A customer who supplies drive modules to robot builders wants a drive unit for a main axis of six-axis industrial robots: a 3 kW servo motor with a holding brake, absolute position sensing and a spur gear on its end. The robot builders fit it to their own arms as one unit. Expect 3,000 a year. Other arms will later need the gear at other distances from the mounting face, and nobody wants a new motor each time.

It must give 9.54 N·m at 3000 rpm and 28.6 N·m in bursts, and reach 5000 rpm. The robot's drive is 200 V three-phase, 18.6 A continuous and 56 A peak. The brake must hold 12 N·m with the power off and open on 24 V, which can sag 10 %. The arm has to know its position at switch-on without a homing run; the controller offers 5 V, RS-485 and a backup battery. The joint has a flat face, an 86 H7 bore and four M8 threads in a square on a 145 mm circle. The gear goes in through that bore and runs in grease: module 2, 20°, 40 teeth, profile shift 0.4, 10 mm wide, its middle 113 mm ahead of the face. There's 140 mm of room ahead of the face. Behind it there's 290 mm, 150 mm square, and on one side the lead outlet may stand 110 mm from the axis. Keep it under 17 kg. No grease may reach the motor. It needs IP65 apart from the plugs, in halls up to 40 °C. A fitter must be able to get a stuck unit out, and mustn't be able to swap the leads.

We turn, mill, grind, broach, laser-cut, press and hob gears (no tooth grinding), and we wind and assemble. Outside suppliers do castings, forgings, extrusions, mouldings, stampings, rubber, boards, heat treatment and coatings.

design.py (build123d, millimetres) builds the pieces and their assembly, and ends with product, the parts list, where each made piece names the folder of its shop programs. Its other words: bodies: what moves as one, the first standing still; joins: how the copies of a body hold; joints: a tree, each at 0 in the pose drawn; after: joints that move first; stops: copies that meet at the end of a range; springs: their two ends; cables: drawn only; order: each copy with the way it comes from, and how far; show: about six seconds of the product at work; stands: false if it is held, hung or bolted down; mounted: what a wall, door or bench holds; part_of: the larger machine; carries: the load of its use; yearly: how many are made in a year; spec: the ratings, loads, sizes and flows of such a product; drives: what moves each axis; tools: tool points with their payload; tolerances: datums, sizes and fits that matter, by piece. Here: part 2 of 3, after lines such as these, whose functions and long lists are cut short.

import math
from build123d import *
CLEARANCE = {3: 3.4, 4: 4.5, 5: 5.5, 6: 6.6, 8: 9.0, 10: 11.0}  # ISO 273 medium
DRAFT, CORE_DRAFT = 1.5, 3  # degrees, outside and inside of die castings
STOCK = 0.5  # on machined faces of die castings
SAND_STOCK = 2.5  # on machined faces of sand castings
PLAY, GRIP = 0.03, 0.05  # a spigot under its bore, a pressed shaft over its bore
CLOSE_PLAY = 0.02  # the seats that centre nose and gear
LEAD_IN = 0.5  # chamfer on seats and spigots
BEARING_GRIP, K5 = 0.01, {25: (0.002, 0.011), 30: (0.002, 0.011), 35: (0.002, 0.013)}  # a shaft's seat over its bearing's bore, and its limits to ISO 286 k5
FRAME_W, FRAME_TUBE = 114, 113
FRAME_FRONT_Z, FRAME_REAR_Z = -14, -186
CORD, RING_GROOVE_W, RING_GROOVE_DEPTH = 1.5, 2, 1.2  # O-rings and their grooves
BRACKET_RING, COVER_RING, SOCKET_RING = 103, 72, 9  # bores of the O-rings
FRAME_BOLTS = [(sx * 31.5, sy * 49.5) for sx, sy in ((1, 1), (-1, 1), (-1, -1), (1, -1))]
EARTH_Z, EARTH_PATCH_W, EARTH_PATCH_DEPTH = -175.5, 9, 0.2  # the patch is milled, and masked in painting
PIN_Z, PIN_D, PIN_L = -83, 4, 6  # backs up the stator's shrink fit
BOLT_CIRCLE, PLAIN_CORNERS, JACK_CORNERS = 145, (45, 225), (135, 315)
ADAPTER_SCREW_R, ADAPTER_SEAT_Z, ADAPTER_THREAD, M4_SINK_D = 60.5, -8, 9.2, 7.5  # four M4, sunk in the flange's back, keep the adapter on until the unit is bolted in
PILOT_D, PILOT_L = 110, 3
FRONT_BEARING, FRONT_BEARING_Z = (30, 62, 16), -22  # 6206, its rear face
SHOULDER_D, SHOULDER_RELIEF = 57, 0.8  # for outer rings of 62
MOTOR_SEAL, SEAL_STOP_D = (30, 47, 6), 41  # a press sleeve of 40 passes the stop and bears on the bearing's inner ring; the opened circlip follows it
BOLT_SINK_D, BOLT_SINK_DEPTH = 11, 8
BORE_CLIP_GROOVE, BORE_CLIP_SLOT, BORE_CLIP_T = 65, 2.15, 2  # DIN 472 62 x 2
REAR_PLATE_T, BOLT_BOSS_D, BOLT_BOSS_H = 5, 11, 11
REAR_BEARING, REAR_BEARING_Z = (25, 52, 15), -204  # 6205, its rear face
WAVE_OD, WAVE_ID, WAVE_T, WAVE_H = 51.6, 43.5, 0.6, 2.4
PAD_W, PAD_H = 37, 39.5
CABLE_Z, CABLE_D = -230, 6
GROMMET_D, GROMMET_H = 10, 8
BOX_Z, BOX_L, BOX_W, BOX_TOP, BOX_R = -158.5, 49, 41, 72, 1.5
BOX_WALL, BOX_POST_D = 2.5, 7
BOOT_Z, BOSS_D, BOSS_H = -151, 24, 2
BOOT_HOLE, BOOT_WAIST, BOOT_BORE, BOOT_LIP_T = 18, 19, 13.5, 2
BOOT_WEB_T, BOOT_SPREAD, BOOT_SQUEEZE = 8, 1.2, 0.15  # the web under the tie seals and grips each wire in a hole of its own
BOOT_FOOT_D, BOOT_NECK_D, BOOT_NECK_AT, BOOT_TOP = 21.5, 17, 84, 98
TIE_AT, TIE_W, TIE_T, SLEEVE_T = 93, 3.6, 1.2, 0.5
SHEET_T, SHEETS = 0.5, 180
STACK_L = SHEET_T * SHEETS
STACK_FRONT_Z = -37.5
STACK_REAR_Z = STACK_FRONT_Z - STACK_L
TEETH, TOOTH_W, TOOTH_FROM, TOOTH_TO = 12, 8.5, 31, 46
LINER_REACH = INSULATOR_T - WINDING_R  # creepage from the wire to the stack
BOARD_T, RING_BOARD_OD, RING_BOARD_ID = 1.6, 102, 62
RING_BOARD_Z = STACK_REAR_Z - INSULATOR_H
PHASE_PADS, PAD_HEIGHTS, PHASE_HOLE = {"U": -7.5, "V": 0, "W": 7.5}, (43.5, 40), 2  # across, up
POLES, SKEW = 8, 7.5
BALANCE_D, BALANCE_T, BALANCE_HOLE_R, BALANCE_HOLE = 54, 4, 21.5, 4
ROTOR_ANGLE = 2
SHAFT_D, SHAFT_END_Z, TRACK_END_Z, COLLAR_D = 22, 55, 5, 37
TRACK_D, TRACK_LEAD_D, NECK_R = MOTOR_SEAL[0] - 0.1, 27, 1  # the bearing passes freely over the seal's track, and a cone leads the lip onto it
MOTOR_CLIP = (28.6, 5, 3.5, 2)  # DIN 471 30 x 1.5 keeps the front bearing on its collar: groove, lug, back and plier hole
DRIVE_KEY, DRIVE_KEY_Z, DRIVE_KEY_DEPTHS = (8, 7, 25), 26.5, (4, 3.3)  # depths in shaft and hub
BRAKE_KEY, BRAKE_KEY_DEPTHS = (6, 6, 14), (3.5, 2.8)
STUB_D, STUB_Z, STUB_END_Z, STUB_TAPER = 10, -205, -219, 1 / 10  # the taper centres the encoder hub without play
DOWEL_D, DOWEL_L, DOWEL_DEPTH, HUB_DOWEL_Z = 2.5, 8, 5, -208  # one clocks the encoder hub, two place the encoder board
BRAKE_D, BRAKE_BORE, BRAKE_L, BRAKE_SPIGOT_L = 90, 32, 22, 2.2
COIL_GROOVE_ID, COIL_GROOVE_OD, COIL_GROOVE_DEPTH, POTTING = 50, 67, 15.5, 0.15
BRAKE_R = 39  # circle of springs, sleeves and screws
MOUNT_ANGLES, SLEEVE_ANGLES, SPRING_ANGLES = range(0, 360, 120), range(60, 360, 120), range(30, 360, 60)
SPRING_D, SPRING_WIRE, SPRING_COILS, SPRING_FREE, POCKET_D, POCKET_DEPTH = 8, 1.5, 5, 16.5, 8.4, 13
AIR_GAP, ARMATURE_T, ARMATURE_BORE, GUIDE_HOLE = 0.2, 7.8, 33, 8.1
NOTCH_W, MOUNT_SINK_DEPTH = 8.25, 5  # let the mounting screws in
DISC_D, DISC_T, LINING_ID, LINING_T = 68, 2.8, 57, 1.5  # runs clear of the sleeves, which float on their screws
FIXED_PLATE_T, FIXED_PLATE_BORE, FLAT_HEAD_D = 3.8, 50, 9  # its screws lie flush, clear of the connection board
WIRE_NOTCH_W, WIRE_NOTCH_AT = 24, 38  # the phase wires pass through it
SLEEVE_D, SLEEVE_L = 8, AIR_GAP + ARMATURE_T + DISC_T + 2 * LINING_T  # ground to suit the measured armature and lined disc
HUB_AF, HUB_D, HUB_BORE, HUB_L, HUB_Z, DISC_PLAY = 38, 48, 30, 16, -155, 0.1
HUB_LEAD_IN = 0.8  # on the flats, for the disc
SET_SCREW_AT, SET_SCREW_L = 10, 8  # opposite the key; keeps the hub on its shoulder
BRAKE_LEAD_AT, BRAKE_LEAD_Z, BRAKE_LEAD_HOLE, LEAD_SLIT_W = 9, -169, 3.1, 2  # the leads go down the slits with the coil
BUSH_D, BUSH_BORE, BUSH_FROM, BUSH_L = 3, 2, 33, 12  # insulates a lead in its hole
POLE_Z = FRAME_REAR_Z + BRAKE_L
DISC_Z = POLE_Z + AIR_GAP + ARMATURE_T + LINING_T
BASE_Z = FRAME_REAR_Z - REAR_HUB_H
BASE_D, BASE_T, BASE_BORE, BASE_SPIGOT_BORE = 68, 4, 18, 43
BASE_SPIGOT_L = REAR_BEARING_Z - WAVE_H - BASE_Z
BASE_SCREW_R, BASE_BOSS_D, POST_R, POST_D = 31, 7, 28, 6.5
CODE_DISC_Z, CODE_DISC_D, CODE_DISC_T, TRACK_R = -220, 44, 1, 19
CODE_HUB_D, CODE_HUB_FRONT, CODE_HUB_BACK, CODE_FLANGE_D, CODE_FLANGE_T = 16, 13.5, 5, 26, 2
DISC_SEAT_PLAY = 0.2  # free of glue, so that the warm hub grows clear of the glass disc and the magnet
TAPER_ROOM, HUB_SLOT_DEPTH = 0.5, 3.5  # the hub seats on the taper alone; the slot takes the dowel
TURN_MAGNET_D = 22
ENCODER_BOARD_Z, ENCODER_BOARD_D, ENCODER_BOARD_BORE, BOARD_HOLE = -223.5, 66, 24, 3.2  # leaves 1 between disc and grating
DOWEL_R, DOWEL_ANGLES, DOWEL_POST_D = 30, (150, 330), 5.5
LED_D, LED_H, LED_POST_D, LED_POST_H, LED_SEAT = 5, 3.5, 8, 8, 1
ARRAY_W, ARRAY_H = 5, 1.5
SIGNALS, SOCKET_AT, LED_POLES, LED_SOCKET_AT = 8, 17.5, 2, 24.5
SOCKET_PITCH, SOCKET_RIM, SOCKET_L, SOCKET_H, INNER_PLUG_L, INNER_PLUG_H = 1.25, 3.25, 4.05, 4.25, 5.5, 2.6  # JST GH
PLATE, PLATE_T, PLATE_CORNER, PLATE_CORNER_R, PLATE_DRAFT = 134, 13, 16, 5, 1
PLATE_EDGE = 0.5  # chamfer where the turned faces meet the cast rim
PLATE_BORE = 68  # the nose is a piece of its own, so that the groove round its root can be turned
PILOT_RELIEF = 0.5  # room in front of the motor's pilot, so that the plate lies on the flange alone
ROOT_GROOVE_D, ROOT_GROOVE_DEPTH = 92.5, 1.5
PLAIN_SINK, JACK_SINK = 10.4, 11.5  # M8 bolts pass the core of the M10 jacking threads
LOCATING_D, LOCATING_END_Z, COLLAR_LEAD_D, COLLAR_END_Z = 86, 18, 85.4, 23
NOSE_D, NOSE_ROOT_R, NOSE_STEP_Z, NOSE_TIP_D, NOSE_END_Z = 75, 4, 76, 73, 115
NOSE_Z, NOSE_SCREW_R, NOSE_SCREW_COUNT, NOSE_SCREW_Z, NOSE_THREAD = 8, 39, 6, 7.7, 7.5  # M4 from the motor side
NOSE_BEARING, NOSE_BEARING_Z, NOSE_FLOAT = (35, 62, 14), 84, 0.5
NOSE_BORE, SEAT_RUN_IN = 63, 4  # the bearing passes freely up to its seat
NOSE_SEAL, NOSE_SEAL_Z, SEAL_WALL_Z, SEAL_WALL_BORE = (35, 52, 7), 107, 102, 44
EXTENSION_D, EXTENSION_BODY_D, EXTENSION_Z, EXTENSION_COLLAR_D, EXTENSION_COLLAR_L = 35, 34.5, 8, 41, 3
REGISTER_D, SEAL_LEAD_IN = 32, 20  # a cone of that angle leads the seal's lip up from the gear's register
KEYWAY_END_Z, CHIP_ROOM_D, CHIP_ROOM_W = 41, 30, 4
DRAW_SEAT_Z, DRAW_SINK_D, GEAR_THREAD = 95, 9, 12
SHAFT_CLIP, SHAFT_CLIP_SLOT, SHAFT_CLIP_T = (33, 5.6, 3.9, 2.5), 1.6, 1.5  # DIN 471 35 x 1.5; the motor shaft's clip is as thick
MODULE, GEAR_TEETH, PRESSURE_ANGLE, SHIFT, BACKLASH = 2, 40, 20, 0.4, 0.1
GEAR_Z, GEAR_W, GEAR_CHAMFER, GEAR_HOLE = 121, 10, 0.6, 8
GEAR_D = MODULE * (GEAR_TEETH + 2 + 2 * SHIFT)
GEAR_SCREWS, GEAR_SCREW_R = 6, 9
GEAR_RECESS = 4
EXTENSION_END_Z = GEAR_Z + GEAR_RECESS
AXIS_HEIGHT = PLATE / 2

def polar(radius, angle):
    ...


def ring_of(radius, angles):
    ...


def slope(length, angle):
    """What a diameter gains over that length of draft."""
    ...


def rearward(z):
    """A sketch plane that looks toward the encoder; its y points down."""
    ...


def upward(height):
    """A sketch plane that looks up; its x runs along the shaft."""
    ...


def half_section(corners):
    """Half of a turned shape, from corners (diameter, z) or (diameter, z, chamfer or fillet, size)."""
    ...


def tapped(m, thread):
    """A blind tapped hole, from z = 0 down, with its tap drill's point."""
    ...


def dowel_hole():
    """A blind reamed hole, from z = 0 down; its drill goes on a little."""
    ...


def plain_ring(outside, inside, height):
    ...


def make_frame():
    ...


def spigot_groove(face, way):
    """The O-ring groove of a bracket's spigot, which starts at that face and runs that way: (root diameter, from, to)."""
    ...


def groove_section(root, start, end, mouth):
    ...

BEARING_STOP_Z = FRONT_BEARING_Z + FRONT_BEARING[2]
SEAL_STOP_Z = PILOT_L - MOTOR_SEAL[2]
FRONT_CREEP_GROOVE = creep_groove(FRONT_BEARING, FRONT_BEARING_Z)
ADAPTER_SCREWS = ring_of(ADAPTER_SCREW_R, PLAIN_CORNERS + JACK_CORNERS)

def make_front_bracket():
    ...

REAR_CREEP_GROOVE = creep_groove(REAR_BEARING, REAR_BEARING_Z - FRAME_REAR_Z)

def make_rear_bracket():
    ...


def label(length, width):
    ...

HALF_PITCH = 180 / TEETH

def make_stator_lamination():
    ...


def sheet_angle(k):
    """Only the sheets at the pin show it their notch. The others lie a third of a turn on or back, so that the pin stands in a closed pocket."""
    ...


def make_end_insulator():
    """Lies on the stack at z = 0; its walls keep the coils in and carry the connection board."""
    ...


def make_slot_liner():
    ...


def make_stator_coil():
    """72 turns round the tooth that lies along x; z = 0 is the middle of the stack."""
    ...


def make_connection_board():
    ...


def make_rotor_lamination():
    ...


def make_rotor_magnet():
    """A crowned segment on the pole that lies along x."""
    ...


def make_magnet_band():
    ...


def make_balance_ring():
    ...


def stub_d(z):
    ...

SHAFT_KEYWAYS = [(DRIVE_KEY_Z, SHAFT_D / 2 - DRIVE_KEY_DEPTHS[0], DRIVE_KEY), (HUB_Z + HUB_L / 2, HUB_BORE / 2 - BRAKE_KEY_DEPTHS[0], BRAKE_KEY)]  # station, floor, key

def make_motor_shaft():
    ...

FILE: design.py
# Brake

BRAKE_BODY = [(BRAKE_BORE, 0, chamfer, 0.3), (BASE_SPIGOT_BORE, 0), (BASE_SPIGOT_BORE, -BRAKE_SPIGOT_L), (REAR_BEARING[1] - PLAY, -BRAKE_SPIGOT_L, chamfer, LEAD_IN), (REAR_BEARING[1] - PLAY, 0), (BRAKE_D, 0, chamfer, LEAD_IN),
              (BRAKE_D, BRAKE_L, chamfer, 0.3), (BRAKE_BORE, BRAKE_L, chamfer, 0.3)]
SLEEVE_THREAD = 9


def make_brake_body():
    with BuildPart() as body:
        revolve(half_section(BRAKE_BODY), Axis.Z)
        revolve(groove_section(COIL_GROOVE_ID, BRAKE_L - COIL_GROOVE_DEPTH, BRAKE_L, COIL_GROOVE_OD), Axis.Z, mode=Mode.SUBTRACT)
        with Locations((0, 0, BRAKE_L)):
            with Locations(*ring_of(BRAKE_R, SPRING_ANGLES)):
                Hole(POCKET_D / 2, POCKET_DEPTH)
            with Locations(*ring_of(BRAKE_R, MOUNT_ANGLES)):
                CounterBoreHole(CLEARANCE[4] / 2, M4_SINK_D / 2, MOUNT_SINK_DEPTH)
            with Locations(*ring_of(BRAKE_R, SLEEVE_ANGLES)):
                add(tapped(4, SLEEVE_THREAD), mode=Mode.SUBTRACT)
        with BuildSketch(upward(BRAKE_D / 2)):  # the coil's two leads
            with Locations(*[(BRAKE_LEAD_Z - FRAME_REAR_Z, side * BRAKE_LEAD_AT) for side in (-1, 1)]):
                Circle(BRAKE_LEAD_HOLE / 2)
                Rectangle(POLE_Z - BRAKE_LEAD_Z, LEAD_SLIT_W, align=(Align.MIN, Align.CENTER))
        extrude(amount=-(BRAKE_D - COIL_GROOVE_ID) / 2 + 4, mode=Mode.SUBTRACT)
    return body.part


def make_brake_coil():
    return plain_ring(COIL_GROOVE_OD - 2 * POTTING, COIL_GROOVE_ID + 2 * POTTING, COIL_GROOVE_DEPTH - 0.5)


def make_lead_bush():
    return plain_ring(BUSH_D, BUSH_BORE, BUSH_L)


def notched_plate(bore):
    with BuildSketch() as plate:
        Circle(BRAKE_D / 2)
        for angle in MOUNT_ANGLES:
            with Locations(polar(BRAKE_R + NOTCH_W / 2, angle)):
                SlotCenterToCenter(NOTCH_W, NOTCH_W, rotation=angle, mode=Mode.SUBTRACT)
        Circle(bore / 2, mode=Mode.SUBTRACT)
    return plate.sketch


def make_armature():
    with BuildPart() as armature:
        extrude(notched_plate(ARMATURE_BORE), amount=ARMATURE_T)
        with Locations(*ring_of(BRAKE_R, SLEEVE_ANGLES)):
            Hole(GUIDE_HOLE / 2)
    return armature.part


def brake_plate_outline():
    with BuildSketch() as outline:
        add(notched_plate(FIXED_PLATE_BORE))
        with Locations((0, WIRE_NOTCH_AT)):
            RectangleRounded(WIRE_NOTCH_W, BRAKE_D / 2, 3, align=(Align.CENTER, Align.MIN), mode=Mode.SUBTRACT)
    return outline.sketch


def make_brake_plate():
    with BuildPart() as plate:
        extrude(brake_plate_outline(), amount=FIXED_PLATE_T)
        with Locations((0, 0, FIXED_PLATE_T)), Locations(*ring_of(BRAKE_R, SLEEVE_ANGLES)):
            CounterSinkHole(CLEARANCE[4] / 2, FLAT_HEAD_D / 2, counter_sink_angle=90)
    return plate.part


def hub_outline(play=0.0):
    with BuildSketch() as outline:
        Rectangle(HUB_AF + play, HUB_AF + play, rotation=45)
        Circle(HUB_D / 2 + play, mode=Mode.INTERSECT)
    return outline.sketch


def make_brake_disc():
    with BuildPart() as disc:
        with BuildSketch():
            Circle(DISC_D / 2)
            add(hub_outline(DISC_PLAY), mode=Mode.SUBTRACT)
        extrude(amount=DISC_T)
    return disc.part


def make_brake_lining():
    return plain_ring(DISC_D, LINING_ID, LINING_T)


BRAKE_HUB = [(HUB_BORE, 0, chamfer, LEAD_IN), (HUB_D, 0, chamfer, LEAD_IN), (HUB_D, HUB_L, chamfer, LEAD_IN), (HUB_BORE, HUB_L, chamfer, LEAD_IN)]


def make_brake_hub():
    with BuildPart() as hub:
        with BuildSketch():
            Rectangle(HUB_AF, HUB_AF, rotation=45)
        extrude(amount=HUB_L)
        chamfer(hub.faces().sort_by(Axis.Z)[0].edges(), HUB_LEAD_IN)
        revolve(half_section(BRAKE_HUB), Axis.Z, mode=Mode.INTERSECT)
        with BuildSketch():
            Rectangle(HUB_BORE / 2 + BRAKE_KEY_DEPTHS[1], BRAKE_KEY[0], align=(Align.MIN, Align.CENTER))
        extrude(amount=HUB_L, mode=Mode.SUBTRACT)
        with BuildSketch(Plane.YZ):  # set screw
            with Locations((0, SET_SCREW_AT)):
                Circle(5 / 2)
        extrude(amount=-HUB_D / 2, mode=Mode.SUBTRACT)
    return hub.part


BRAKE_SLEEVE = [(CLEARANCE[4], 0), (SLEEVE_D, 0, chamfer, 0.3), (SLEEVE_D, SLEEVE_L, chamfer, 0.3), (CLEARANCE[4], SLEEVE_L)]


def make_brake_sleeve():
    with BuildPart() as sleeve:
        revolve(half_section(BRAKE_SLEEVE), Axis.Z)
    return sleeve.part


def make_brake_spring():
    return plain_ring(SPRING_D, SPRING_D - 2 * SPRING_WIRE, POCKET_DEPTH + AIR_GAP)


# Encoder

POST_H, POST_THREAD = BASE_Z - ENCODER_BOARD_Z, 7.5
BOARD_DOWELS = ring_of(DOWEL_R, DOWEL_ANGLES)
BASE_FACE = [(BASE_SPIGOT_BORE - 2, BASE_SPIGOT_L), (REAR_BEARING[1] - PLAY, BASE_SPIGOT_L, chamfer, 0.3), (REAR_BEARING[1] - PLAY, 0), (BASE_D + 2, 0)]


def encoder_base_casting():
    top, spigot = BASE_SPIGOT_L + STOCK, REAR_BEARING[1] + 2 * STOCK
    with BuildPart() as casting:
        revolve(half_section([(BASE_BORE, 0), (BASE_SPIGOT_BORE - 0.5, 0, fillet, 0.8), (BASE_SPIGOT_BORE, top), (spigot, top), (spigot + 0.3, STOCK), (BASE_D, STOCK),
                              (BASE_D - slope(BASE_T, CORE_DRAFT), -BASE_T), (BASE_BORE + slope(BASE_T, 2 * CORE_DRAFT), -BASE_T)]), Axis.Z)
        with BuildSketch(rearward(-BASE_T)):
            with Locations(*ring_of(POST_R, MOUNT_ANGLES)):
                Circle((POST_D + slope(POST_H - BASE_T, 2)) / 2)
            with Locations(*[(x, -y) for x, y in BOARD_DOWELS]):
                Circle((DOWEL_POST_D + slope(POST_H - BASE_T, 2)) / 2)
        extrude(amount=POST_H + STOCK - BASE_T, taper=2)
        with BuildSketch(rearward(-BASE_T)):
            with Locations((0, TRACK_R)):
                Circle(LED_POST_D / 2)
        extrude(amount=LED_POST_H - BASE_T, taper=CORE_DRAFT)
    return casting.part


def make_encoder_base():
    with BuildPart() as base:
        add(encoder_base_casting())
        revolve(half_section([*BASE_FACE, (BASE_D + 2, BASE_SPIGOT_L + 2), (BASE_SPIGOT_BORE - 2, BASE_SPIGOT_L + 2)]), Axis.Z, mode=Mode.SUBTRACT)
        split(bisect_by=Plane.XY.offset(-POST_H))
        with Locations(*ring_of(BASE_SCREW_R, SLEEVE_ANGLES)):
            Hole(CLEARANCE[3] / 2)
        with Locations(rearward(-POST_H)), Locations(*ring_of(POST_R, MOUNT_ANGLES)):
            add(tapped(3, POST_THREAD), mode=Mode.SUBTRACT)
        with Locations(rearward(-POST_H)), Locations(*[(x, -y) for x, y in BOARD_DOWELS]):
            add(dowel_hole(), mode=Mode.SUBTRACT)
        with Locations(rearward(-LED_POST_H)), Locations((0, TRACK_R)):
            Hole(LED_D / 2 + 0.05, LED_SEAT)
    return base.part


CODE_SEAT_D, TAPER_FLOOR = CODE_HUB_D - DISC_SEAT_PLAY, STUB_END_Z - TAPER_ROOM - CODE_DISC_Z
CODE_HUB_OUTSIDE = [(CODE_SEAT_D, -CODE_HUB_BACK, chamfer, 0.3), (CODE_SEAT_D, 0), (CODE_FLANGE_D, 0), (CODE_FLANGE_D, CODE_FLANGE_T), (CODE_HUB_D, CODE_FLANGE_T), (CODE_HUB_D, CODE_HUB_FRONT, chamfer, 0.3)]
CODE_HUB_INSIDE = [(stub_d(CODE_DISC_Z + CODE_HUB_FRONT), CODE_HUB_FRONT, chamfer, LEAD_IN), (stub_d(CODE_DISC_Z + TAPER_FLOOR), TAPER_FLOOR), (CLEARANCE[4], TAPER_FLOOR), (CLEARANCE[4], -CODE_HUB_BACK)]


def make_encoder_hub():
    with BuildPart() as hub:
        revolve(half_section(CODE_HUB_OUTSIDE + CODE_HUB_INSIDE), Axis.Z)
        with BuildSketch(Plane.XY.offset(CODE_HUB_FRONT)):
            Rectangle(CODE_HUB_D, DOWEL_D + PLAY, align=(Align.MIN, Align.CENTER))
        extrude(amount=-HUB_SLOT_DEPTH, mode=Mode.SUBTRACT)
    return hub.part


def make_code_disc():
    with BuildPart() as disc:
        revolve(half_section([(CODE_HUB_D, 0, chamfer, 0.3), (CODE_DISC_D, 0), (CODE_DISC_D, -CODE_DISC_T), (CODE_HUB_D, -CODE_DISC_T)]), Axis.Z)
    return disc.part


def make_turn_magnet():
    return plain_ring(TURN_MAGNET_D, CODE_HUB_D, CODE_HUB_BACK - CODE_DISC_T)


def make_encoder_board():
    """Its top side looks toward the cover."""
    with BuildPart() as board:
        with BuildSketch():
            Circle(ENCODER_BOARD_D / 2)
            Circle(ENCODER_BOARD_BORE / 2, mode=Mode.SUBTRACT)
            with Locations(*[(-x, y) for x, y in ring_of(POST_R, MOUNT_ANGLES)]):
                Circle(BOARD_HOLE / 2, mode=Mode.SUBTRACT)
            with Locations(*[(-x, y) for x, y in BOARD_DOWELS]):
                Circle(DOWEL_D / 2, mode=Mode.SUBTRACT)
        extrude(amount=BOARD_T)
    return board.part


def make_encoder_led():
    with BuildPart() as led:
        revolve(half_section([(0, 0), (LED_D, 0), (LED_D, LED_H, fillet, 1), (0, LED_H)]), Axis.Z)
    return led.part


def make_photodiode_array():
    with BuildPart() as array:
        with BuildSketch():
            Rectangle(ARRAY_W, ARRAY_W)
        extrude(amount=ARRAY_H - 0.5)
        with BuildSketch(Plane.XY.offset(ARRAY_H - 0.5)):  # the fixed grating
            Rectangle(ARRAY_W - 1, ARRAY_W - 1)
        extrude(amount=0.5)
    return array.part


def board_socket(poles):
    """Stands on the board at z = 0, with its mouth toward +y."""
    with BuildPart() as socket:
        Box(poles * SOCKET_PITCH + SOCKET_RIM, SOCKET_L, SOCKET_H, align=(Align.CENTER, Align.CENTER, Align.MIN))
        with Locations((0, 1 - SOCKET_L / 2, SOCKET_H / 2)):
            Box((poles + 1) * SOCKET_PITCH - PLAY, INNER_PLUG_L, INNER_PLUG_H, align=(Align.CENTER, Align.MIN, Align.CENTER), mode=Mode.SUBTRACT)
    return socket.part


def inner_plug(poles):
    with BuildPart() as plug:
        Box((poles + 1) * SOCKET_PITCH, INNER_PLUG_L, INNER_PLUG_H, align=(Align.CENTER, Align.MIN, Align.CENTER))
        chamfer(plug.faces().sort_by(Axis.Y)[0].edges(), 0.3)
    return plug.part


# Adapter, extension and gear

RECESS_Z, NOSE_SEAT_Z = PILOT_L + PILOT_RELIEF, PLATE_T - ROOT_GROOVE_DEPTH
PLATE_BACK = [(PLATE * 1.3, 0), (PILOT_D, 0, chamfer, LEAD_IN), (PILOT_D, RECESS_Z), (PLATE_BORE, RECESS_Z, chamfer, 0.3), (PLATE_BORE, NOSE_SEAT_Z)]
PLATE_FRONT = [(PLATE * 1.3, PLATE_T), (ROOT_GROOVE_D, PLATE_T), (ROOT_GROOVE_D, NOSE_SEAT_Z), (PLATE_BORE, NOSE_SEAT_Z, chamfer, LEAD_IN), (PLATE_BORE, NOSE_SEAT_Z - 1)]
NOSE_SCREWS = ring_of(NOSE_SCREW_R, range(0, 360, 360 // NOSE_SCREW_COUNT))


def plate_rim(plate, z):
    """The outer edge of the plate's face at that station."""
    return plate.faces().filter_by(Plane.XY).filter_by_position(Axis.Z, z - 0.01, z + 0.01)[0].outer_wire()


def adapter_plate_casting():
    height = PLATE_T + 2 * SAND_STOCK
    with BuildPart() as casting:
        with BuildSketch(Plane.XY.offset(-SAND_STOCK)) as outline:
            Rectangle(PLATE + slope(SAND_STOCK, PLATE_DRAFT), PLATE + slope(SAND_STOCK, PLATE_DRAFT))
            chamfer(outline.vertices(), PLATE_CORNER)
            fillet(outline.vertices(), PLATE_CORNER_R)
        extrude(amount=height, taper=PLATE_DRAFT)
        with BuildSketch(rearward(PLATE_T + SAND_STOCK)):
            Circle(PLATE_BORE / 2 - SAND_STOCK)
        extrude(amount=height, taper=CORE_DRAFT, mode=Mode.SUBTRACT)
    return casting.part


def turned_adapter_plate():
    with BuildPart() as plate:
        add(adapter_plate_casting())
        revolve(half_section([*PLATE_BACK, (0, NOSE_SEAT_Z), (0, -PLATE_T), (PLATE_BACK[0][0], -PLATE_T)]), Axis.Z, mode=Mode.SUBTRACT)
        revolve(half_section([*PLATE_FRONT, (0, NOSE_SEAT_Z - 1), (0, 2 * PLATE_T), (PLATE_FRONT[0][0], 2 * PLATE_T)]), Axis.Z, mode=Mode.SUBTRACT)
    return plate.part


def make_adapter_plate():
    with BuildPart() as plate:
        add(turned_adapter_plate())
        for z in (0, PLATE_T):
            chamfer(plate_rim(plate, z).edges(), PLATE_EDGE)
        with Locations((0, 0, PLATE_T)):
            with Locations(*ring_of(BOLT_CIRCLE / 2, PLAIN_CORNERS)):
                CounterSinkHole(CLEARANCE[8] / 2, PLAIN_SINK / 2, counter_sink_angle=90)
            with Locations(*ring_of(BOLT_CIRCLE / 2, JACK_CORNERS)):
                CounterSinkHole(10 / 2, JACK_SINK / 2, counter_sink_angle=90)
        with Locations(rearward(RECESS_Z)), Locations(*NOSE_SCREWS):
            CounterBoreHole(CLEARANCE[4] / 2, M4_SINK_D / 2, NOSE_SCREW_Z - RECESS_Z, PLATE_T)
        with Locations(rearward(0)), Locations(*ADAPTER_SCREWS):
            add(tapped(4, ADAPTER_THREAD), mode=Mode.SUBTRACT)
    return plate.part


NOSE_COLLAR_Z = NOSE_BEARING_Z + NOSE_BEARING[2]
NOSE_SPIGOT = [(PLATE_BORE - CLOSE_PLAY, NOSE_Z, chamfer, LEAD_IN), (PLATE_BORE - CLOSE_PLAY, NOSE_SEAT_Z), (LOCATING_D, NOSE_SEAT_Z, chamfer, 0.3), (LOCATING_D, LOCATING_END_Z - 0.5), (COLLAR_LEAD_D, LOCATING_END_Z)]
NOSE_OUTSIDE = [(COLLAR_LEAD_D, COLLAR_END_Z, chamfer, 0.8), (NOSE_D, COLLAR_END_Z, fillet, NOSE_ROOT_R), (NOSE_D, NOSE_STEP_Z - 0.7), (NOSE_TIP_D, NOSE_STEP_Z + 0.7), (NOSE_TIP_D, NOSE_END_Z, chamfer, LEAD_IN)]
NOSE_SEAL_SEAT = [(NOSE_SEAL[1], NOSE_END_Z, chamfer, 0.8), (NOSE_SEAL[1], NOSE_SEAL_Z), (SEAL_WALL_BORE, NOSE_SEAL_Z, chamfer, LEAD_IN)]
NOSE_INSIDE = [(SEAL_WALL_BORE, SEAL_WALL_Z, chamfer, LEAD_IN), (SHOULDER_D, SEAL_WALL_Z), (SHOULDER_D, NOSE_COLLAR_Z + NOSE_FLOAT, chamfer, 0.3), (NOSE_BEARING[1], NOSE_COLLAR_Z + NOSE_FLOAT),
               (NOSE_BEARING[1], NOSE_BEARING_Z - SEAT_RUN_IN), (NOSE_BORE, NOSE_BEARING_Z - SEAT_RUN_IN - 2), (NOSE_BORE, NOSE_Z, chamfer, LEAD_IN)]


def make_nose():
    with BuildPart() as nose:
        revolve(half_section(NOSE_SPIGOT + NOSE_OUTSIDE + NOSE_SEAL_SEAT + NOSE_INSIDE), Axis.Z)
        with Locations(rearward(NOSE_SEAT_Z)), Locations(*NOSE_SCREWS):
            add(tapped(4, NOSE_THREAD), mode=Mode.SUBTRACT)
    return nose.part


EXTENSION_SEAT_Z, TRACK_Z = NOSE_BEARING_Z - SHAFT_CLIP_SLOT - SEAT_RUN_IN, NOSE_COLLAR_Z + EXTENSION_COLLAR_L

EXTENSION_SEAT_D = NOSE_BEARING[0] + BEARING_GRIP
CONE_Z = GEAR_Z - (EXTENSION_D - REGISTER_D) / slope(1, SEAL_LEAD_IN)
EXTENSION_REAR = [(EXTENSION_BODY_D, EXTENSION_Z, chamfer, LEAD_IN), (EXTENSION_BODY_D, EXTENSION_SEAT_Z - 1), (EXTENSION_SEAT_D, EXTENSION_SEAT_Z), (EXTENSION_SEAT_D, NOSE_COLLAR_Z), (EXTENSION_COLLAR_D, NOSE_COLLAR_Z, chamfer, 0.3)]
EXTENSION_FRONT = [(EXTENSION_COLLAR_D, TRACK_Z, chamfer, 0.3), (EXTENSION_D, TRACK_Z), (EXTENSION_D, CONE_Z), (REGISTER_D - CLOSE_PLAY, GEAR_Z), (REGISTER_D - CLOSE_PLAY, EXTENSION_END_Z, chamfer, 0.6)]
EXTENSION_BOLT_HOLE = [(DRAW_SINK_D, EXTENSION_END_Z), (DRAW_SINK_D, DRAW_SEAT_Z), (CLEARANCE[5], DRAW_SEAT_Z)]
# An O-ring on the motor shaft's end shuts the bolt hole against the grease that comes in through the gear
EXTENSION_RING_SEAT = [(d, SHAFT_END_Z + depth) for d, depth in ((CLEARANCE[5], RING_GROOVE_DEPTH), (SOCKET_RING + 2 * CORD, RING_GROOVE_DEPTH), (SOCKET_RING + 2 * CORD, 0))]
EXTENSION_SOCKET = [(SHAFT_D, SHAFT_END_Z), (SHAFT_D, EXTENSION_Z, chamfer, 1)]
EXTENSION_CLIP_GROOVE = (SHAFT_CLIP[0], NOSE_BEARING_Z - SHAFT_CLIP_SLOT, NOSE_BEARING_Z)
CHIP_ROOM = (CHIP_ROOM_D, KEYWAY_END_Z, KEYWAY_END_Z + CHIP_ROOM_W)


def make_extension_shaft():
    with BuildPart() as shaft:
        revolve(half_section(EXTENSION_REAR + EXTENSION_FRONT + EXTENSION_BOLT_HOLE + EXTENSION_RING_SEAT + EXTENSION_SOCKET), Axis.Z)
        revolve(groove_section(*EXTENSION_CLIP_GROOVE, EXTENSION_COLLAR_D), Axis.Z, mode=Mode.SUBTRACT)
        revolve(groove_section(*CHIP_ROOM, SHAFT_D - 1), Axis.Z, mode=Mode.SUBTRACT)
        with BuildSketch():
            Rectangle(SHAFT_D / 2 + DRIVE_KEY_DEPTHS[1], DRIVE_KEY[0], align=(Align.MIN, Align.CENTER))
        extrude(amount=KEYWAY_END_Z, mode=Mode.SUBTRACT)
        with Locations((0, 0, EXTENSION_END_Z)), PolarLocations(GEAR_SCREW_R, GEAR_SCREWS):
            add(tapped(5, GEAR_THREAD), mode=Mode.SUBTRACT)
    return shaft.part


GEAR_BLANK = [(GEAR_HOLE, GEAR_RECESS), (REGISTER_D, GEAR_RECESS, fillet, 0.5), (REGISTER_D, 0, chamfer, 0.3), (GEAR_D, 0, chamfer, GEAR_CHAMFER), (GEAR_D, GEAR_W, chamfer, GEAR_CHAMFER), (GEAR_HOLE, GEAR_W)]


def tooth_gap():
    """The gap between two involute teeth, the first of which lies along x."""
    pressure, pitch_r = math.radians(PRESSURE_ANGLE), MODULE * GEAR_TEETH / 2
    root, outside = GEAR_D / 2 - 2.25 * MODULE, GEAR_D / 2 + 0.2
    thickness = MODULE * (math.pi / 2 + 2 * SHIFT * math.tan(pressure)) - BACKLASH

    def flank(radius, side):
        roll = math.acos(pitch_r * math.cos(pressure) / radius)
        half_tooth = math.degrees(thickness / 2 / pitch_r + math.tan(pressure) - pressure - math.tan(roll) + roll)
        return polar(radius, 180 / GEAR_TEETH + side * (180 / GEAR_TEETH - half_tooth))

    with BuildSketch() as gap:
        with BuildLine():
            for side in (-1, 1):
                ThreePointArc(*[flank(radius, side) for radius in (root, (root + outside) / 2, outside)])
            Line(flank(root, -1), flank(root, 1))
            Line(flank(outside, -1), flank(outside, 1))
        make_face()
        fillet(gap.vertices().sort_by_distance((0, 0, 0))[:2], 0.3 * MODULE)
    return gap.sketch


def make_spur_gear():
    with BuildPart() as gear:
        revolve(half_section(GEAR_BLANK), Axis.Z)
        with BuildSketch():
            with PolarLocations(0, GEAR_TEETH):
                add(tooth_gap())
        extrude(amount=GEAR_W, mode=Mode.SUBTRACT)
        with PolarLocations(GEAR_SCREW_R, GEAR_SCREWS):
            Hole(CLEARANCE[5] / 2)
    return gear.part


# Standard parts

def cap_screw(m, length):
    """ISO 4762."""
    head, key = {3: (5.5, 2.5), 4: (7, 3), 5: (8.5, 4), 6: (10, 5)}[m]
    with BuildPart() as screw:
        revolve(half_section([(0, m), (head, m, chamfer, m / 10), (head, 0), (m, 0), (m, -length, chamfer, m / 10), (0, -length)]), Axis.Z)
        with BuildSketch(Plane.XY.offset(m)):
            RegularPolygon(key / 2, 6, major_radius=False)
        extrude(amount=-0.55 * m, mode=Mode.SUBTRACT)
    return screw.part


def pan_screw(m, length):
    """ISO 7045."""
    head, height = {3: (5.6, 2.4), 4: (8, 3.1)}[m]
    with BuildPart() as screw:
        revolve(half_section([(0, height), (head, height, fillet, height / 2), (head, 0), (m, 0), (m, -length, chamfer, m / 10), (0, -length)]), Axis.Z)
        with BuildSketch(Plane.XY.offset(height)):
            Rectangle(m, m / 4)
            Rectangle(m / 4, m)
        extrude(amount=-0.6 * height, mode=Mode.SUBTRACT)
    return screw.part


def flat_screw(length):
    """ISO 10642 M4; its top lies on z = 0."""
    with BuildPart() as screw:
        revolve(half_section([(0, 0), (FLAT_HEAD_D, 0), (4, (4 - FLAT_HEAD_D) / 2), (4, -length, chamfer, 0.4), (0, -length)]), Axis.Z)
        with BuildSketch():
            RegularPolygon(2.5 / 2, 6, major_radius=False)
        extrude(amount=-1.8, mode=Mode.SUBTRACT)
    return screw.part


def make_set_screw():
    """ISO 4026 M5."""
    with BuildPart() as screw:
        revolve(half_section([(0, 0), (5, 0), (5, -SET_SCREW_L, chamfer, 0.6), (0, -SET_SCREW_L)]), Axis.Z)
        with BuildSketch():
            RegularPolygon(2.5 / 2, 6, major_radius=False)
        extrude(amount=-3, mode=Mode.SUBTRACT)
    return screw.part


EARTH_SCREW_L, FLAT_WASHER, LOCK_WASHER = 8, (8, 0.8), (7, 1)  # across, thick
WASHERS_T = FLAT_WASHER[1] + LOCK_WASHER[1]


def make_earth_screw():
    """JIS B 1188 M4, with its two captive washers; the flat one lies on z = 0."""
    with BuildPart() as screw:
        revolve(half_section([(0, 0), (FLAT_WASHER[0], 0), FLAT_WASHER, (LOCK_WASHER[0], FLAT_WASHER[1]), (LOCK_WASHER[0], WASHERS_T), (0, WASHERS_T)]), Axis.Z)
        with Locations((0, 0, WASHERS_T)):
            add(pan_screw(4, EARTH_SCREW_L))
    return screw.part


BOX_SCREW_L, TOOTHED_WASHER, WASHER_TEETH = 20, (6, 0.5), 8  # across, thick; the teeth cut through the box's paint and earth it


def make_box_screw():
    """M3 pan head with a captive toothed washer, which lies on z = 0."""
    across, thick = TOOTHED_WASHER
    with BuildPart() as screw:
        with BuildSketch():
            Circle(across / 2)
            with PolarLocations(across / 2, WASHER_TEETH):
                Rectangle(1.4, 0.8, mode=Mode.SUBTRACT)
        extrude(amount=thick)
        with Locations((0, 0, thick)):
            add(pan_screw(3, BOX_SCREW_L))
    return screw.part


def bearing_inner(bore, outside, width):
    land = bore + 0.32 * (outside - bore)
    with BuildPart() as ring:
        revolve(half_section([(bore, 0, chamfer, 0.8), (land, 0), (land, width), (bore, width, chamfer, 0.8)]), Axis.Z)
    return ring.part


def bearing_outer(bore, outside, width):
    """The outer ring with balls, cage and shields or seals."""
    inside, land = bore + 0.32 * (outside - bore) + 0.1, bore + 0.74 * (outside - bore)
    with BuildPart() as ring:
        revolve(half_section([(inside, 0.4), (land, 0.4), (land, 0), (outside, 0, chamfer, 0.8), (outside, width, chamfer, 0.8), (land, width), (land, width - 0.4), (inside, width - 0.4)]), Axis.Z)
    return ring.part


def shaft_seal(bore, outside, width):
    """DIN 3760 form A; the open side faces the grease at +z."""
    room, lip = outside - bore, min(width, 0.7 * (outside - bore) / 2) * 2
    case = [(0.93, 0), (1, 0.1), (1, 0.9), (0.93, 1), (0.76, 1), (0.72, 0.95), (0.72, 0.28)]
    edge = [(0.3, 0.28), (0.25, 0.42), (0.36, 0.6), (0.36, 0.88), (0.3, 0.95), (0.23, 0.95), (0, 0.72), (0.205, 0.28), (0.22, 0)]
    with BuildPart() as seal:
        revolve(half_section([(bore + a * room, b * width) for a, b in case] + [(bore + a * lip, b * width) for a, b in edge]), Axis.Z)
    return seal.part


def o_ring(bore):
    with BuildPart() as ring:
        Torus((bore + CORD) / 2, CORD / 2)
    return ring.part


def parallel_key(width, height, length):
    """DIN 6885 form A."""
    with BuildPart() as key:
        with BuildSketch():
            SlotOverall(length, width)
        extrude(amount=height)
        chamfer(key.faces().sort_by(Axis.Z)[0].edges() + key.faces().sort_by(Axis.Z)[-1].edges(), 0.3)
    return key.part


def make_bore_circlip():
    outer, lug, back, gap, hole = BORE_CLIP_GROOVE / 2, 7.3, 5.5, 8.1, 2.5
    with BuildPart() as ring:
        with BuildSketch():
            Circle(outer)
            with Locations((0, -0.2 * back)):
                Circle(outer - 0.8 * back, mode=Mode.SUBTRACT)
            with Locations((0, -outer + lug - 0.5)):
                Rectangle(gap + 4 * hole, lug, align=(Align.CENTER, Align.MAX))
            Circle(outer, mode=Mode.INTERSECT)
            Rectangle(gap, 2 * outer, align=(Align.CENTER, Align.MAX), mode=Mode.SUBTRACT)
            with Locations(*[(side * (gap / 2 + hole), -outer + lug - 0.5 - hole) for side in (-1, 1)]):
                Circle(hole / 2, mode=Mode.SUBTRACT)
        extrude(amount=BORE_CLIP_T)
    return ring.part


def shaft_circlip(groove, lug, back, hole):
    """DIN 471."""
    inner, gap = groove / 2, 2 * hole
    with BuildPart() as ring:
        with BuildSketch():
            with Locations((0, 0.2 * back)):
                Circle(inner + 0.8 * back)
            Rectangle(gap + 4 * hole, inner + lug, align=(Align.CENTER, Align.MAX))
            Circle(inner + lug, mode=Mode.INTERSECT)
            Circle(inner, mode=Mode.SUBTRACT)
            Rectangle(gap, 2 * inner, align=(Align.CENTER, Align.MAX), mode=Mode.SUBTRACT)
            with Locations(*[(side * (gap / 2 + hole), -inner - hole) for side in (-1, 1)]):
                Circle(hole / 2, mode=Mode.SUBTRACT)
        extrude(amount=SHAFT_CLIP_T)
    return ring.part


def make_wave_washer():
    wave = (WAVE_H - WAVE_T) / 2
    rims = [Edge.make_spline([(*polar(d / 2, a), wave + wave * math.cos(math.radians(3 * a))) for a in range(0, 360, 10)], periodic=True) for d in (WAVE_ID, WAVE_OD)]
    with BuildPart() as washer:
        extrude(Face.make_surface_from_curves(*rims), amount=WAVE_T, dir=(0, 0, 1))
    return washer.part


def dowel(d, length):
    """ISO 2338."""
    with BuildPart() as pin:
        revolve(half_section([(0, 0), (d, 0, chamfer, d / 10), (d, length, chamfer, d / 10), (0, length)]), Axis.Z)
    return pin.part


EARTH_LUG_W, EARTH_LUG_T, EARTH_LUG_REACH, EARTH_LUG_TUBE = 8, 1.6, 13, 5.6  # takes both earth wires
EARTH_PATCH_AT = FRAME_W / 2 - EARTH_PATCH_DEPTH


def make_earth_lug():
    with BuildPart() as lug:
        with BuildSketch():
            Circle(EARTH_LUG_W / 2)
            Rectangle(EARTH_LUG_REACH / 2 + 1, EARTH_LUG_TUBE - 1, align=(Align.MIN, Align.CENTER))
            Circle(4.3 / 2, mode=Mode.SUBTRACT)
        extrude(amount=EARTH_LUG_T)
        with BuildSketch(Plane.YZ.offset(EARTH_LUG_REACH)):
            with Locations((0, EARTH_LUG_TUBE / 2 + 0.05)):
                Circle(EARTH_LUG_TUBE / 2)
        extrude(amount=-EARTH_LUG_REACH / 2)
    return lug.part


# Harness. Its points are (along the shaft, across, above the axis).

PHASE_WIRE, EARTH_WIRE, BRAKE_WIRE, SIGNAL_WIRE, LED_WIRE, THIN_SLEEVE_D = 3, 2.6, 1.8, 1, 0.8, 12.5
# Each wire's place in the bundle; in the boot they stand further apart
PHASE_LANES = {(phase, row): (2.6 - row * (PHASE_WIRE + 0.1), (k - 1) * (PHASE_WIRE + 0.1)) for k, phase in enumerate(PHASE_PADS) for row in range(len(PAD_HEIGHTS))}
BRAKE_LANES, EARTH_LANES = [{side: (x, side * y) for side in (-1, 1)} for x, y in ((-3, 3.75), (-3.4, 1.4))]
BOOT_HOLES = [(d * (1 - BOOT_SQUEEZE), (x * BOOT_SPREAD, y * BOOT_SPREAD)) for d, lanes in ((PHASE_WIRE, PHASE_LANES), (BRAKE_WIRE, BRAKE_LANES), (EARTH_WIRE, EARTH_LANES)) for x, y in lanes.values()]
# A tie round the wires under the boot, and one round the jacket under the grommet, take a pull off the joints inside
SLEEVE_TIE, STOP_TIE = (TIE_W, TIE_T, 5.4), (2.5, 1.1, 4.2)  # strap's width and thickness, size of the head
BUNDLE_D, BOOT_LIP_AT, LEAD_TIE_AT, CABLE_TIE_AT = 11.5, BOX_TOP - BOX_WALL - BOOT_LIP_T, 65, 32.2
CORE_R = 1.5  # circle of the cores in the encoder cable
BUNDLE = [(BOOT_Z, 0, BOOT_LIP_AT), (BOOT_Z, 0, BOOT_NECK_AT + 1), (BOOT_Z, 0, BOOT_TOP + 1), (-153, 7, 115), (-158, 22, 130), (-158, 42, 143), (-154, 66, 150), (-156, 100, 151),
          (-161, 130, 145), (-161, 149, 131), (-157, 157, 112), (-151, 160, 88), (-140, 163, 55), (-119, 170, 10)]
WIDE_SLEEVE = [18, 18, 18, 18, 18.5, 18, 18, 17, 16.5]  # its diameter at each point of the bundle, from the boot's neck on
ENCODER_CABLE = [(CABLE_Z, 0, CABLE_TIE_AT - 2), (CABLE_Z, 0, PAD_H + GROMMET_H + 1), (-234, 1, 67), (-238, 1, 86), (-237, 2, 105), (-228, 2, 121), (-208, -2, 132), (-172, -16, 139), (-148, -29, 141), (-124, -43, 141),
                 (-103, -52, 139), (-86, -53, 135), (-58, -40, 124), (-31, -8, 110), (-4, 27, 96), (16, 41, 87), (39, 46, 78), (64, 44, 68), (83, 37, 61)]
# Plugs: where the wires enter, which way it points, where its latch looks
PLUGS = {"U": ((-26, 215, -30), (27, 7, 0), (0, -4, -3)), "V": ((-38, 221, -63), (24, -28, 0), (0, 0, 1)), "W": ((-26, 170, -62), (16, -25, 0), (0, 0, 1)),
         "brake": ((-31, 211, -45), (17, -27, -5), (0, 0, 1)), "encoder": ((99, 39, 58), (18, 5, 0), (0, 0, 1))}
POWER_PITCH, SIGNAL_PITCH, SIGNAL_POLES, POWER_PLUG_L = 5.7, 2.5, 12, 29
PHASE_KEYS = {"U": -3.5, "V": 0, "W": 3.5}  # where each plug has its key rib, so that no two can be swapped
TAG_L, TAG_W, TAG_T, TAG_LOOP = 23, 8, 1, CABLE_D


def above_floor(point):
    return Vector(point) + Vector(0, 0, AXIS_HEIGHT)


def headings(points, first=None, last=None):
    """The direction of a smooth line at each of its points."""
    steps = [(Vector(b) - Vector(a)).normalized() for a, b in zip(points, points[1:])]
    return [Vector(first or steps[0]).normalized(), *[(a + b).normalized() for a, b in zip(steps, steps[1:])], Vector(last or steps[-1]).normalized()]


def cross_sections(points, upright):
    """Planes along a cable, without twist; it stands straight up at its first points."""
    planes, side = [], Vector(1, 0, 0)
    for point, way in zip(points, [Vector(0, 0, 1)] * upright + headings(points)[upright:]):
        side = (side - way * side.dot(way)).normalized()
        planes.append(Plane(point, x_dir=side, z_dir=way))
    return planes


IN_BOOT = 3  # points of the bundle
BUNDLE_PLANES, ENCODER_PLANES = cross_sections(BUNDLE, IN_BOOT), cross_sections(ENCODER_CABLE, 2)


def facing(point, way, up):
    """x along the wires, z toward up."""
    way = Vector(way).normalized()
    return Plane(point, x_dir=way, z_dir=Vector(up) - way * Vector(up).dot(way))


def make_wide_sleeve():
    planes = [Plane(plane.origin - Vector(BUNDLE[1]), plane.x_dir, plane.z_dir) for plane in BUNDLE_PLANES[1:]]
    with BuildPart() as sleeve:
        for wall, mode in ((0, Mode.ADD), (SLEEVE_T, Mode.SUBTRACT)):
            neck, loose = WIDE_SLEEVE[0] / 2 - wall, [Wire.make_circle(d / 2 - wall, plane) for d, plane in zip(WIDE_SLEEVE[1:], planes[1:])]
            with BuildSketch():
                Circle(neck)
            extrude(amount=planes[1].origin.Z, mode=mode)
            loft([Face(rim) for rim in loose], mode=mode)
    return sleeve.part


def cable_tie(bundle, width, thick, head):
    """Closed round a bundle of that diameter along z; its head looks toward +x."""
    with BuildPart() as tie:
        with BuildSketch():
            Circle(bundle / 2 + thick)
            Circle(bundle / 2, mode=Mode.SUBTRACT)
        extrude(amount=width / 2, both=True)
        with BuildSketch():
            with Locations((bundle / 2 + 0.3, 0)):
                RectangleRounded(0.85 * head, head, 1, align=(Align.MIN, Align.CENTER))
        extrude(amount=head / 2, both=True)
    return tie.part


def power_plug(rows, key):
    """A crimp housing with rows of two contacts: wires enter at x = 0, the latch is on top, and the key rib lies underneath at y = key."""
    width, height, length = 2 * POWER_PITCH + 2, rows * POWER_PITCH + 2, POWER_PLUG_L
    with BuildPart() as plug:
        with BuildSketch(Plane.YZ):
            RectangleRounded(width, height, 0.8)
        extrude(amount=0.6 * length)
        with BuildSketch(Plane.YZ.offset(0.6 * length)) as nose:
            Rectangle(width - 1.6, height - 1.6)
            chamfer(nose.vertices().group_by(Axis.Y)[0], 1.2)
            with Locations((key, 0.8 - height / 2)):
                Rectangle(1.2, 1.6)
        extrude(amount=0.4 * length)
        with BuildSketch(Plane.YZ.offset(length)):
            with GridLocations(POWER_PITCH, POWER_PITCH, 2, rows):
                Rectangle(0.6 * POWER_PITCH, 0.6 * POWER_PITCH)
        extrude(amount=-0.3 * length, mode=Mode.SUBTRACT)
        with BuildSketch(Plane.XZ):
            Polygon((0.15 * length, height / 2 + 1), (0.45 * length, height / 2 + 1), (0.45 * length, height / 2), (0.55 * length, height / 2), (0.55 * length, height / 2 + 1),
                    (0.85 * length, height / 2 + 1), (0.8 * length, height / 2 + 2.2), (0.15 * length, height / 2 + 2.2), align=None)
        extrude(amount=2.5, both=True)
    return plug.part


def make_encoder_plug():
    width = SIGNAL_POLES * SIGNAL_PITCH
    with BuildPart() as plug:
        with BuildSketch(Plane.YZ):
            RectangleRounded(width + 1, 5, 0.4)
        extrude(amount=9)
        with BuildSketch(Plane.YZ.offset(9)):
            RectangleRounded(width + 3, 7, 0.4)
        extrude(amount=9)
        with BuildSketch(Plane.YZ.offset(18)):
            RectangleRounded(width + 1, 5, 0.4)
        extrude(amount=-7, mode=Mode.SUBTRACT)
        with BuildSketch(Plane.YZ.offset(11)):  # contacts
            with GridLocations(SIGNAL_PITCH, 0, SIGNAL_POLES, 1):
                Rectangle(0.8, 0.8)
        extrude(amount=6)
        with BuildSketch(Plane.XY.offset(3.5)):  # a window over each contact
            with Locations((15.5, 0)), GridLocations(0, SIGNAL_PITCH, 1, SIGNAL_POLES):
                Rectangle(2, 1.2)
        extrude(amount=-1.5, mode=Mode.SUBTRACT)
        with BuildSketch(Plane.XY.offset(2.5)):  # and a groove behind it
            with Locations((4, 0)), GridLocations(0, SIGNAL_PITCH, 1, SIGNAL_POLES):
                Rectangle(8, 0.8)
        extrude(amount=-0.4, mode=Mode.SUBTRACT)
        with BuildSketch(Plane.XZ):  # latch
            Polygon((2, 2), (12, 3), (12, 4.5), (2, 5.5), align=None)
        extrude(amount=3, both=True)
    return plug.part


def make_marker_tag():
    """A marker tie: its strap closes round wires that run along x, and the flag lies beside them."""
    with BuildPart() as tag:
        with BuildSketch(Plane.YZ):
            Circle(TAG_LOOP / 2 + TAG_T)
            with Locations((-TAG_LOOP / 2 - TAG_T, TAG_T / 2)):
                Rectangle(3, 3.5)
            Circle(TAG_LOOP / 2, mode=Mode.SUBTRACT)
        extrude(amount=1.25, both=True)
        with BuildSketch():
            with Locations(TAG_FLAG):
                RectangleRounded(TAG_L, TAG_W, 0.8)
        extrude(amount=TAG_T)
    return tag.part


TAG_FLAG = (3, -TAG_LOOP / 2 - 2 * TAG_T - TAG_W / 2)


def make_tag_label():
    return label(TAG_L - 7, TAG_W - 3)


# Places

MOTOR = Location(Plane((0, 0, AXIS_HEIGHT), x_dir=(0, 1, 0), z_dir=(1, 0, 0)))
TURNED = Rot(0, 180, 0)  # a piece that looks toward the encoder
RADIAL = Location(Plane((0, 0, 0), x_dir=(0, 0, 1), z_dir=(1, 0, 0)))  # a key on its shaft


def fixed(z, place=(0, 0), angle=0):
    return MOTOR * Pos(*place, z) * Rot(0, 0, angle)


def turning(z, place=(0, 0), angle=0):
    return MOTOR * Rot(0, 0, ROTOR_ANGLE + angle) * Pos(*place, z)


def on_top(z, across, height):
    return Pos(z, across, AXIS_HEIGHT + height)


def in_harness(plane):
    return Pos(0, 0, AXIS_HEIGHT) * Location(plane)


def spot(location):
    return [round(v, 2) for v in location.position]


def cable(d, finish, points, ways):
    return {"d": d, "finish": finish, "through": [["frame", [round(v, 2) for v in above_floor(point)], [round(v, 3) for v in Vector(way).normalized()]] for point, way in zip(points, ways)]}


def power_wire(d, finish, inside, lane, fan, plug, pole):
    """From its terminal (inside: points with directions), along its lane in the bundle, over the points of fan to a pole (across, up) of its plug."""
    planes, housing = BUNDLE_PLANES, facing(*PLUGS[plug])
    tail = [planes[-1].from_local_coords(lane), *fan, housing.from_local_coords(Vector(0, *pole) * POWER_PITCH)]
    points = [point for point, _ in inside] + [plane.from_local_coords(Vector(lane) * (BOOT_SPREAD if 0 < k < IN_BOOT else 1)) for k, plane in enumerate(planes[:-1])] + tail
    ways = [way for _, way in inside] + [plane.z_dir for plane in planes[:-1]] + headings(tail, planes[-1].z_dir, housing.x_dir)
    return cable(d, finish, points, ways)


BACK, UP, AHEAD, DOWN = (-1, 0, 0), (0, 0, 1), (1, 0, 0), (0, 0, -1)
PHASE_COLOURS = {"U": "red plastic", "V": "#efe6d2 plastic", "W": "black plastic"}
PHASE_FANS = {"U": [(-101, 174, -8), (-74, 181, -26), (-56, 194, -29), (-42, 205, -30)], "V": [(-104, 177, -7), (-88, 168, -20), (-68, 196, -28), (-57, 230, -58)], "W": [(-103, 172, -13), (-76, 182, -32), (-54, 187, -45), (-40, 182, -54)]}
BRAKE_FAN = [(-106, 170, -13), (-84, 178, -31), (-64, 204, -37), (-47, 218, -40)]
EARTH_FAN = [(-108, 165, -6), (-88, 168, -26), (-66, 198, -39), BRAKE_FAN[-1]]
PAD_Z = RING_BOARD_Z - BOARD_T


def phase_wires():
    for phase, across in PHASE_PADS.items():
        for row, height in enumerate(PAD_HEIGHTS):
            lane = PHASE_LANES[phase, row]
            bend, lean = 3 * PHASE_WIRE + PAD_HEIGHTS[0] - height, Vector(0, lane[1] - across, BOOT_LIP_AT - height).normalized()
            inside = [((PAD_Z, across, height), BACK), (Vector(PAD_Z - bend, across, height) + lean * bend, lean)]
            fan = [(x, y + (row - 0.5) * 2.2, z - (row - 0.5) * 2.2) for x, y, z in PHASE_FANS[phase]]
            yield power_wire(PHASE_WIRE, PHASE_COLOURS[phase], inside, lane, fan, phase, (row - 0.5, 0))


def brake_wires():
    for side, lane in BRAKE_LANES.items():
        across = side * BRAKE_LEAD_AT
        inside = [((BRAKE_LEAD_Z, across, math.sqrt((COIL_GROOVE_OD / 2 - POTTING) ** 2 - across**2)), UP), ((BRAKE_LEAD_Z, across, BUSH_FROM + BUSH_L - 0.5), UP),
                  ((BRAKE_LEAD_Z + 3.5, across - side * 0.5, 50.5), (1, -0.1 * side, 0.7)), ((-158.5, side * 6.5, 57), (1, -0.3 * side, 1.2))]
        yield power_wire(BRAKE_WIRE, "yellow plastic", inside, lane, [(x, y + side * 1.2, z + 2.2) for x, y, z in BRAKE_FAN], "brake", (side / 2, 0.5))


def earth_wires():
    for side, lane in EARTH_LANES.items():
        inside = [((EARTH_Z + EARTH_LUG_REACH, side * EARTH_WIRE / 2, EARTH_PATCH_AT + EARTH_LUG_TUBE / 2), AHEAD)]
        yield power_wire(EARTH_WIRE, "#1f8a5b plastic", inside, lane, [(x, y + side * 1.7, z) for x, y, z in EARTH_FAN], "brake", (side / 2, -0.5))


INNER_PLUG_AT, LED_PLUG_AT = [socket + 1 - SOCKET_L / 2 for socket in (SOCKET_AT, LED_SOCKET_AT)]
INNER_PLUG_Z = ENCODER_BOARD_Z - BOARD_T - SOCKET_H / 2


def signal_wires():
    """The cores run from the board's plug through the jacket, and fan out to the outer poles of the encoder plug."""
    housing = facing(*PLUGS["encoder"])
    lanes = sorted(ring_of(CORE_R, [360 * (k + 0.25) / SIGNALS for k in range(SIGNALS)]), key=lambda lane: lane[1])
    for k, lane in enumerate(lanes):
        across = k - (SIGNALS - 1) / 2
        pole = across + math.copysign((SIGNAL_POLES - SIGNALS) / 2, across)
        points = [(INNER_PLUG_Z, across * SOCKET_PITCH, INNER_PLUG_AT + INNER_PLUG_L), *[plane.from_local_coords(lane) for plane in ENCODER_PLANES], housing.from_local_coords((0, pole * SIGNAL_PITCH))]
        yield cable(SIGNAL_WIRE, "black plastic", points, [UP, *[plane.z_dir for plane in ENCODER_PLANES], housing.x_dir + housing.y_dir * across / 6])


def sleeving(d, finish, planes):
    return cable(d, finish, [plane.origin for plane in planes], [plane.z_dir for plane in planes])


def led_wires():
    """From the LED round the board's rim to its plug."""
    start, rim = BASE_Z - LED_POST_H - 1, ENCODER_BOARD_D / 2 + 1
    for side in (-1, 1):
        across = side * SOCKET_PITCH / 2
        points = [(start, across, -TRACK_R - LED_D / 2 + 0.3), (start, across, 4 - rim), (ENCODER_BOARD_Z + 1, across, -rim), (INNER_PLUG_Z, across, -LED_PLUG_AT - INNER_PLUG_L)]
        yield cable(LED_WIRE, "red plastic", points, [DOWN, DOWN, BACK, UP])


def tag_on(points, way):
    """At the last point but one of a run of wires; way says on which side the flag lies."""
    return facing(points[-2], headings(points)[-2] * way, UP)


TAGS = [tag_on(ENCODER_CABLE, 1), tag_on([*PHASE_FANS["U"], PLUGS["U"][0]], 1), tag_on([*PHASE_FANS["W"], PLUGS["W"][0]], -1), tag_on([*BRAKE_FAN, PLUGS["brake"][0]], -1),
        tag_on([*PHASE_FANS["V"], PLUGS["V"][0]], 1)]

if __name__ == "__main__":
    stator_sheet, rotor_sheet, insulator, liner, coil = make_stator_lamination(), make_rotor_lamination(), make_end_insulator(), make_slot_liner(), make_stator_coil()
    magnet, balance_ring, lining, sleeve, spring = make_rotor_magnet(), make_balance_ring(), make_brake_lining(), make_brake_sleeve(), make_brake_spring()
    spigot_ring, small_dowel, plate_screw, box_screw, tag, tag_label = o_ring(BRACKET_RING), dowel(DOWEL_D, DOWEL_L), flat_screw(25), make_box_screw(), make_marker_tag(), make_tag_label()
    front_bolt, rear_bolt, gear_screw, m4x25, m4x16, m4x10 = cap_screw(6, 20), cap_screw(6, 25), cap_screw(5, 16), cap_screw(4, 25), cap_screw(4, 16), cap_screw(4, 10)
    base_screw, board_screw, clamp_screw = cap_screw(3, 10), pan_screw(3, 8), pan_screw(3, 6)
    assembly = Compound(children=[
        fixed(FRAME_FRONT_Z) * make_frame(),  # Frame-1
        *[fixed(STACK_REAR_Z + k * SHEET_T, angle=sheet_angle(k)) * stator_sheet for k in range(SHEETS)],  # Stator lamination
        *[place * insulator for place in (fixed(STACK_FRONT_Z), fixed(STACK_REAR_Z) * TURNED)],  # End insulator
        *[fixed(STACK_REAR_Z - LINER_REACH, angle=(2 * k + 1) * HALF_PITCH) * liner for k in range(TEETH)],  # Slot liner
        *[fixed(STACK_REAR_Z + STACK_L / 2, angle=2 * k * HALF_PITCH) * coil for k in range(TEETH)],  # Stator coil
        fixed(RING_BOARD_Z) * TURNED * make_connection_board(),  # Connection board-1
        Pos(PIN_Z, -FRAME_W / 2, AXIS_HEIGHT) * Rot(-90, 0, 0) * dowel(PIN_D, PIN_L),  # Stator pin-1
        fixed(0) * make_front_bracket(),  # Front bracket-1
        *[fixed(-BOLT_SINK_DEPTH, place) * front_bolt for place in FRAME_BOLTS],  # Front bracket bolt
        fixed(FRAME_REAR_Z) * make_rear_bracket(),  # Rear bracket-1
        *[fixed(FRAME_REAR_Z - BOLT_BOSS_H, place) * TURNED * rear_bolt for place in FRAME_BOLTS],  # Rear bracket bolt
        *[fixed(sum(spigot_groove(*end)[1:]) / 2) * spigot_ring for end in ((FRAME_FRONT_Z, -1), (FRAME_REAR_Z, 1))],  # Bracket O-ring
        fixed(FRONT_BEARING_Z) * bearing_outer(*FRONT_BEARING),  # Front bearing outer ring-1
        turning(FRONT_BEARING_Z) * bearing_inner(*FRONT_BEARING),  # Front bearing inner ring-1
        fixed(sum(FRONT_CREEP_GROOVE[1:]) / 2) * o_ring(FRONT_BEARING[1]),  # Front bearing O-ring-1
        fixed(FRONT_BEARING_Z - BORE_CLIP_T) * make_bore_circlip(),  # Bore circlip-1
        fixed(REAR_BEARING_Z) * bearing_outer(*REAR_BEARING),  # Rear bearing outer ring-1
        turning(REAR_BEARING_Z) * bearing_inner(*REAR_BEARING),  # Rear bearing inner ring-1
        fixed(FRAME_REAR_Z + sum(REAR_CREEP_GROOVE[1:]) / 2) * o_ring(REAR_BEARING[1]),  # Rear bearing O-ring-1
        fixed(REAR_BEARING_Z - WAVE_H) * make_wave_washer(),  # Wave washer-1
        turning(BEARING_STOP_Z) * shaft_circlip(*MOTOR_CLIP),  # Motor shaft circlip-1
        fixed(SEAL_STOP_Z) * shaft_seal(TRACK_D, *MOTOR_SEAL[1:]),  # Motor shaft seal-1
        turning(0) * make_motor_shaft(),  # Motor shaft-1
        *[turning(STACK_FRONT_Z - (k + 1) * SHEET_T, angle=SKEW * (2 * k // SHEETS)) * rotor_sheet for k in range(SHEETS)],  # Rotor lamination
        *[turning(STACK_FRONT_Z - (row + 1) * STACK_L / 2, angle=row * SKEW + 360 * k / POLES) * magnet for row in range(2) for k in range(POLES)],  # Rotor magnet
        turning(STACK_REAR_Z) * make_magnet_band(),  # Magnet band-1
        *[turning(z) * balance_ring for z in (STACK_FRONT_Z, STACK_REAR_Z - BALANCE_T)],  # Balance ring
        turning(SHAFT_KEYWAYS[0][0], (SHAFT_KEYWAYS[0][1], 0)) * RADIAL * parallel_key(*DRIVE_KEY),  # Drive key-1
        turning(SHAFT_KEYWAYS[1][0], (SHAFT_KEYWAYS[1][1], 0)) * RADIAL * parallel_key(*BRAKE_KEY),  # Brake key-1
        turning(HUB_Z) * make_brake_hub(),  # Brake hub-1
        turning(HUB_Z + SET_SCREW_AT, ((HUB_BORE + PLAY) / 2 + SET_SCREW_L, 0), 180) * RADIAL * make_set_screw(),  # Set screw-1
        turning(DISC_Z) * make_brake_disc(),  # Brake disc-1
        *[turning(z) * lining for z in (DISC_Z - LINING_T, DISC_Z + DISC_T)],  # Brake lining
        fixed(FRAME_REAR_Z) * make_brake_body(),  # Brake body-1
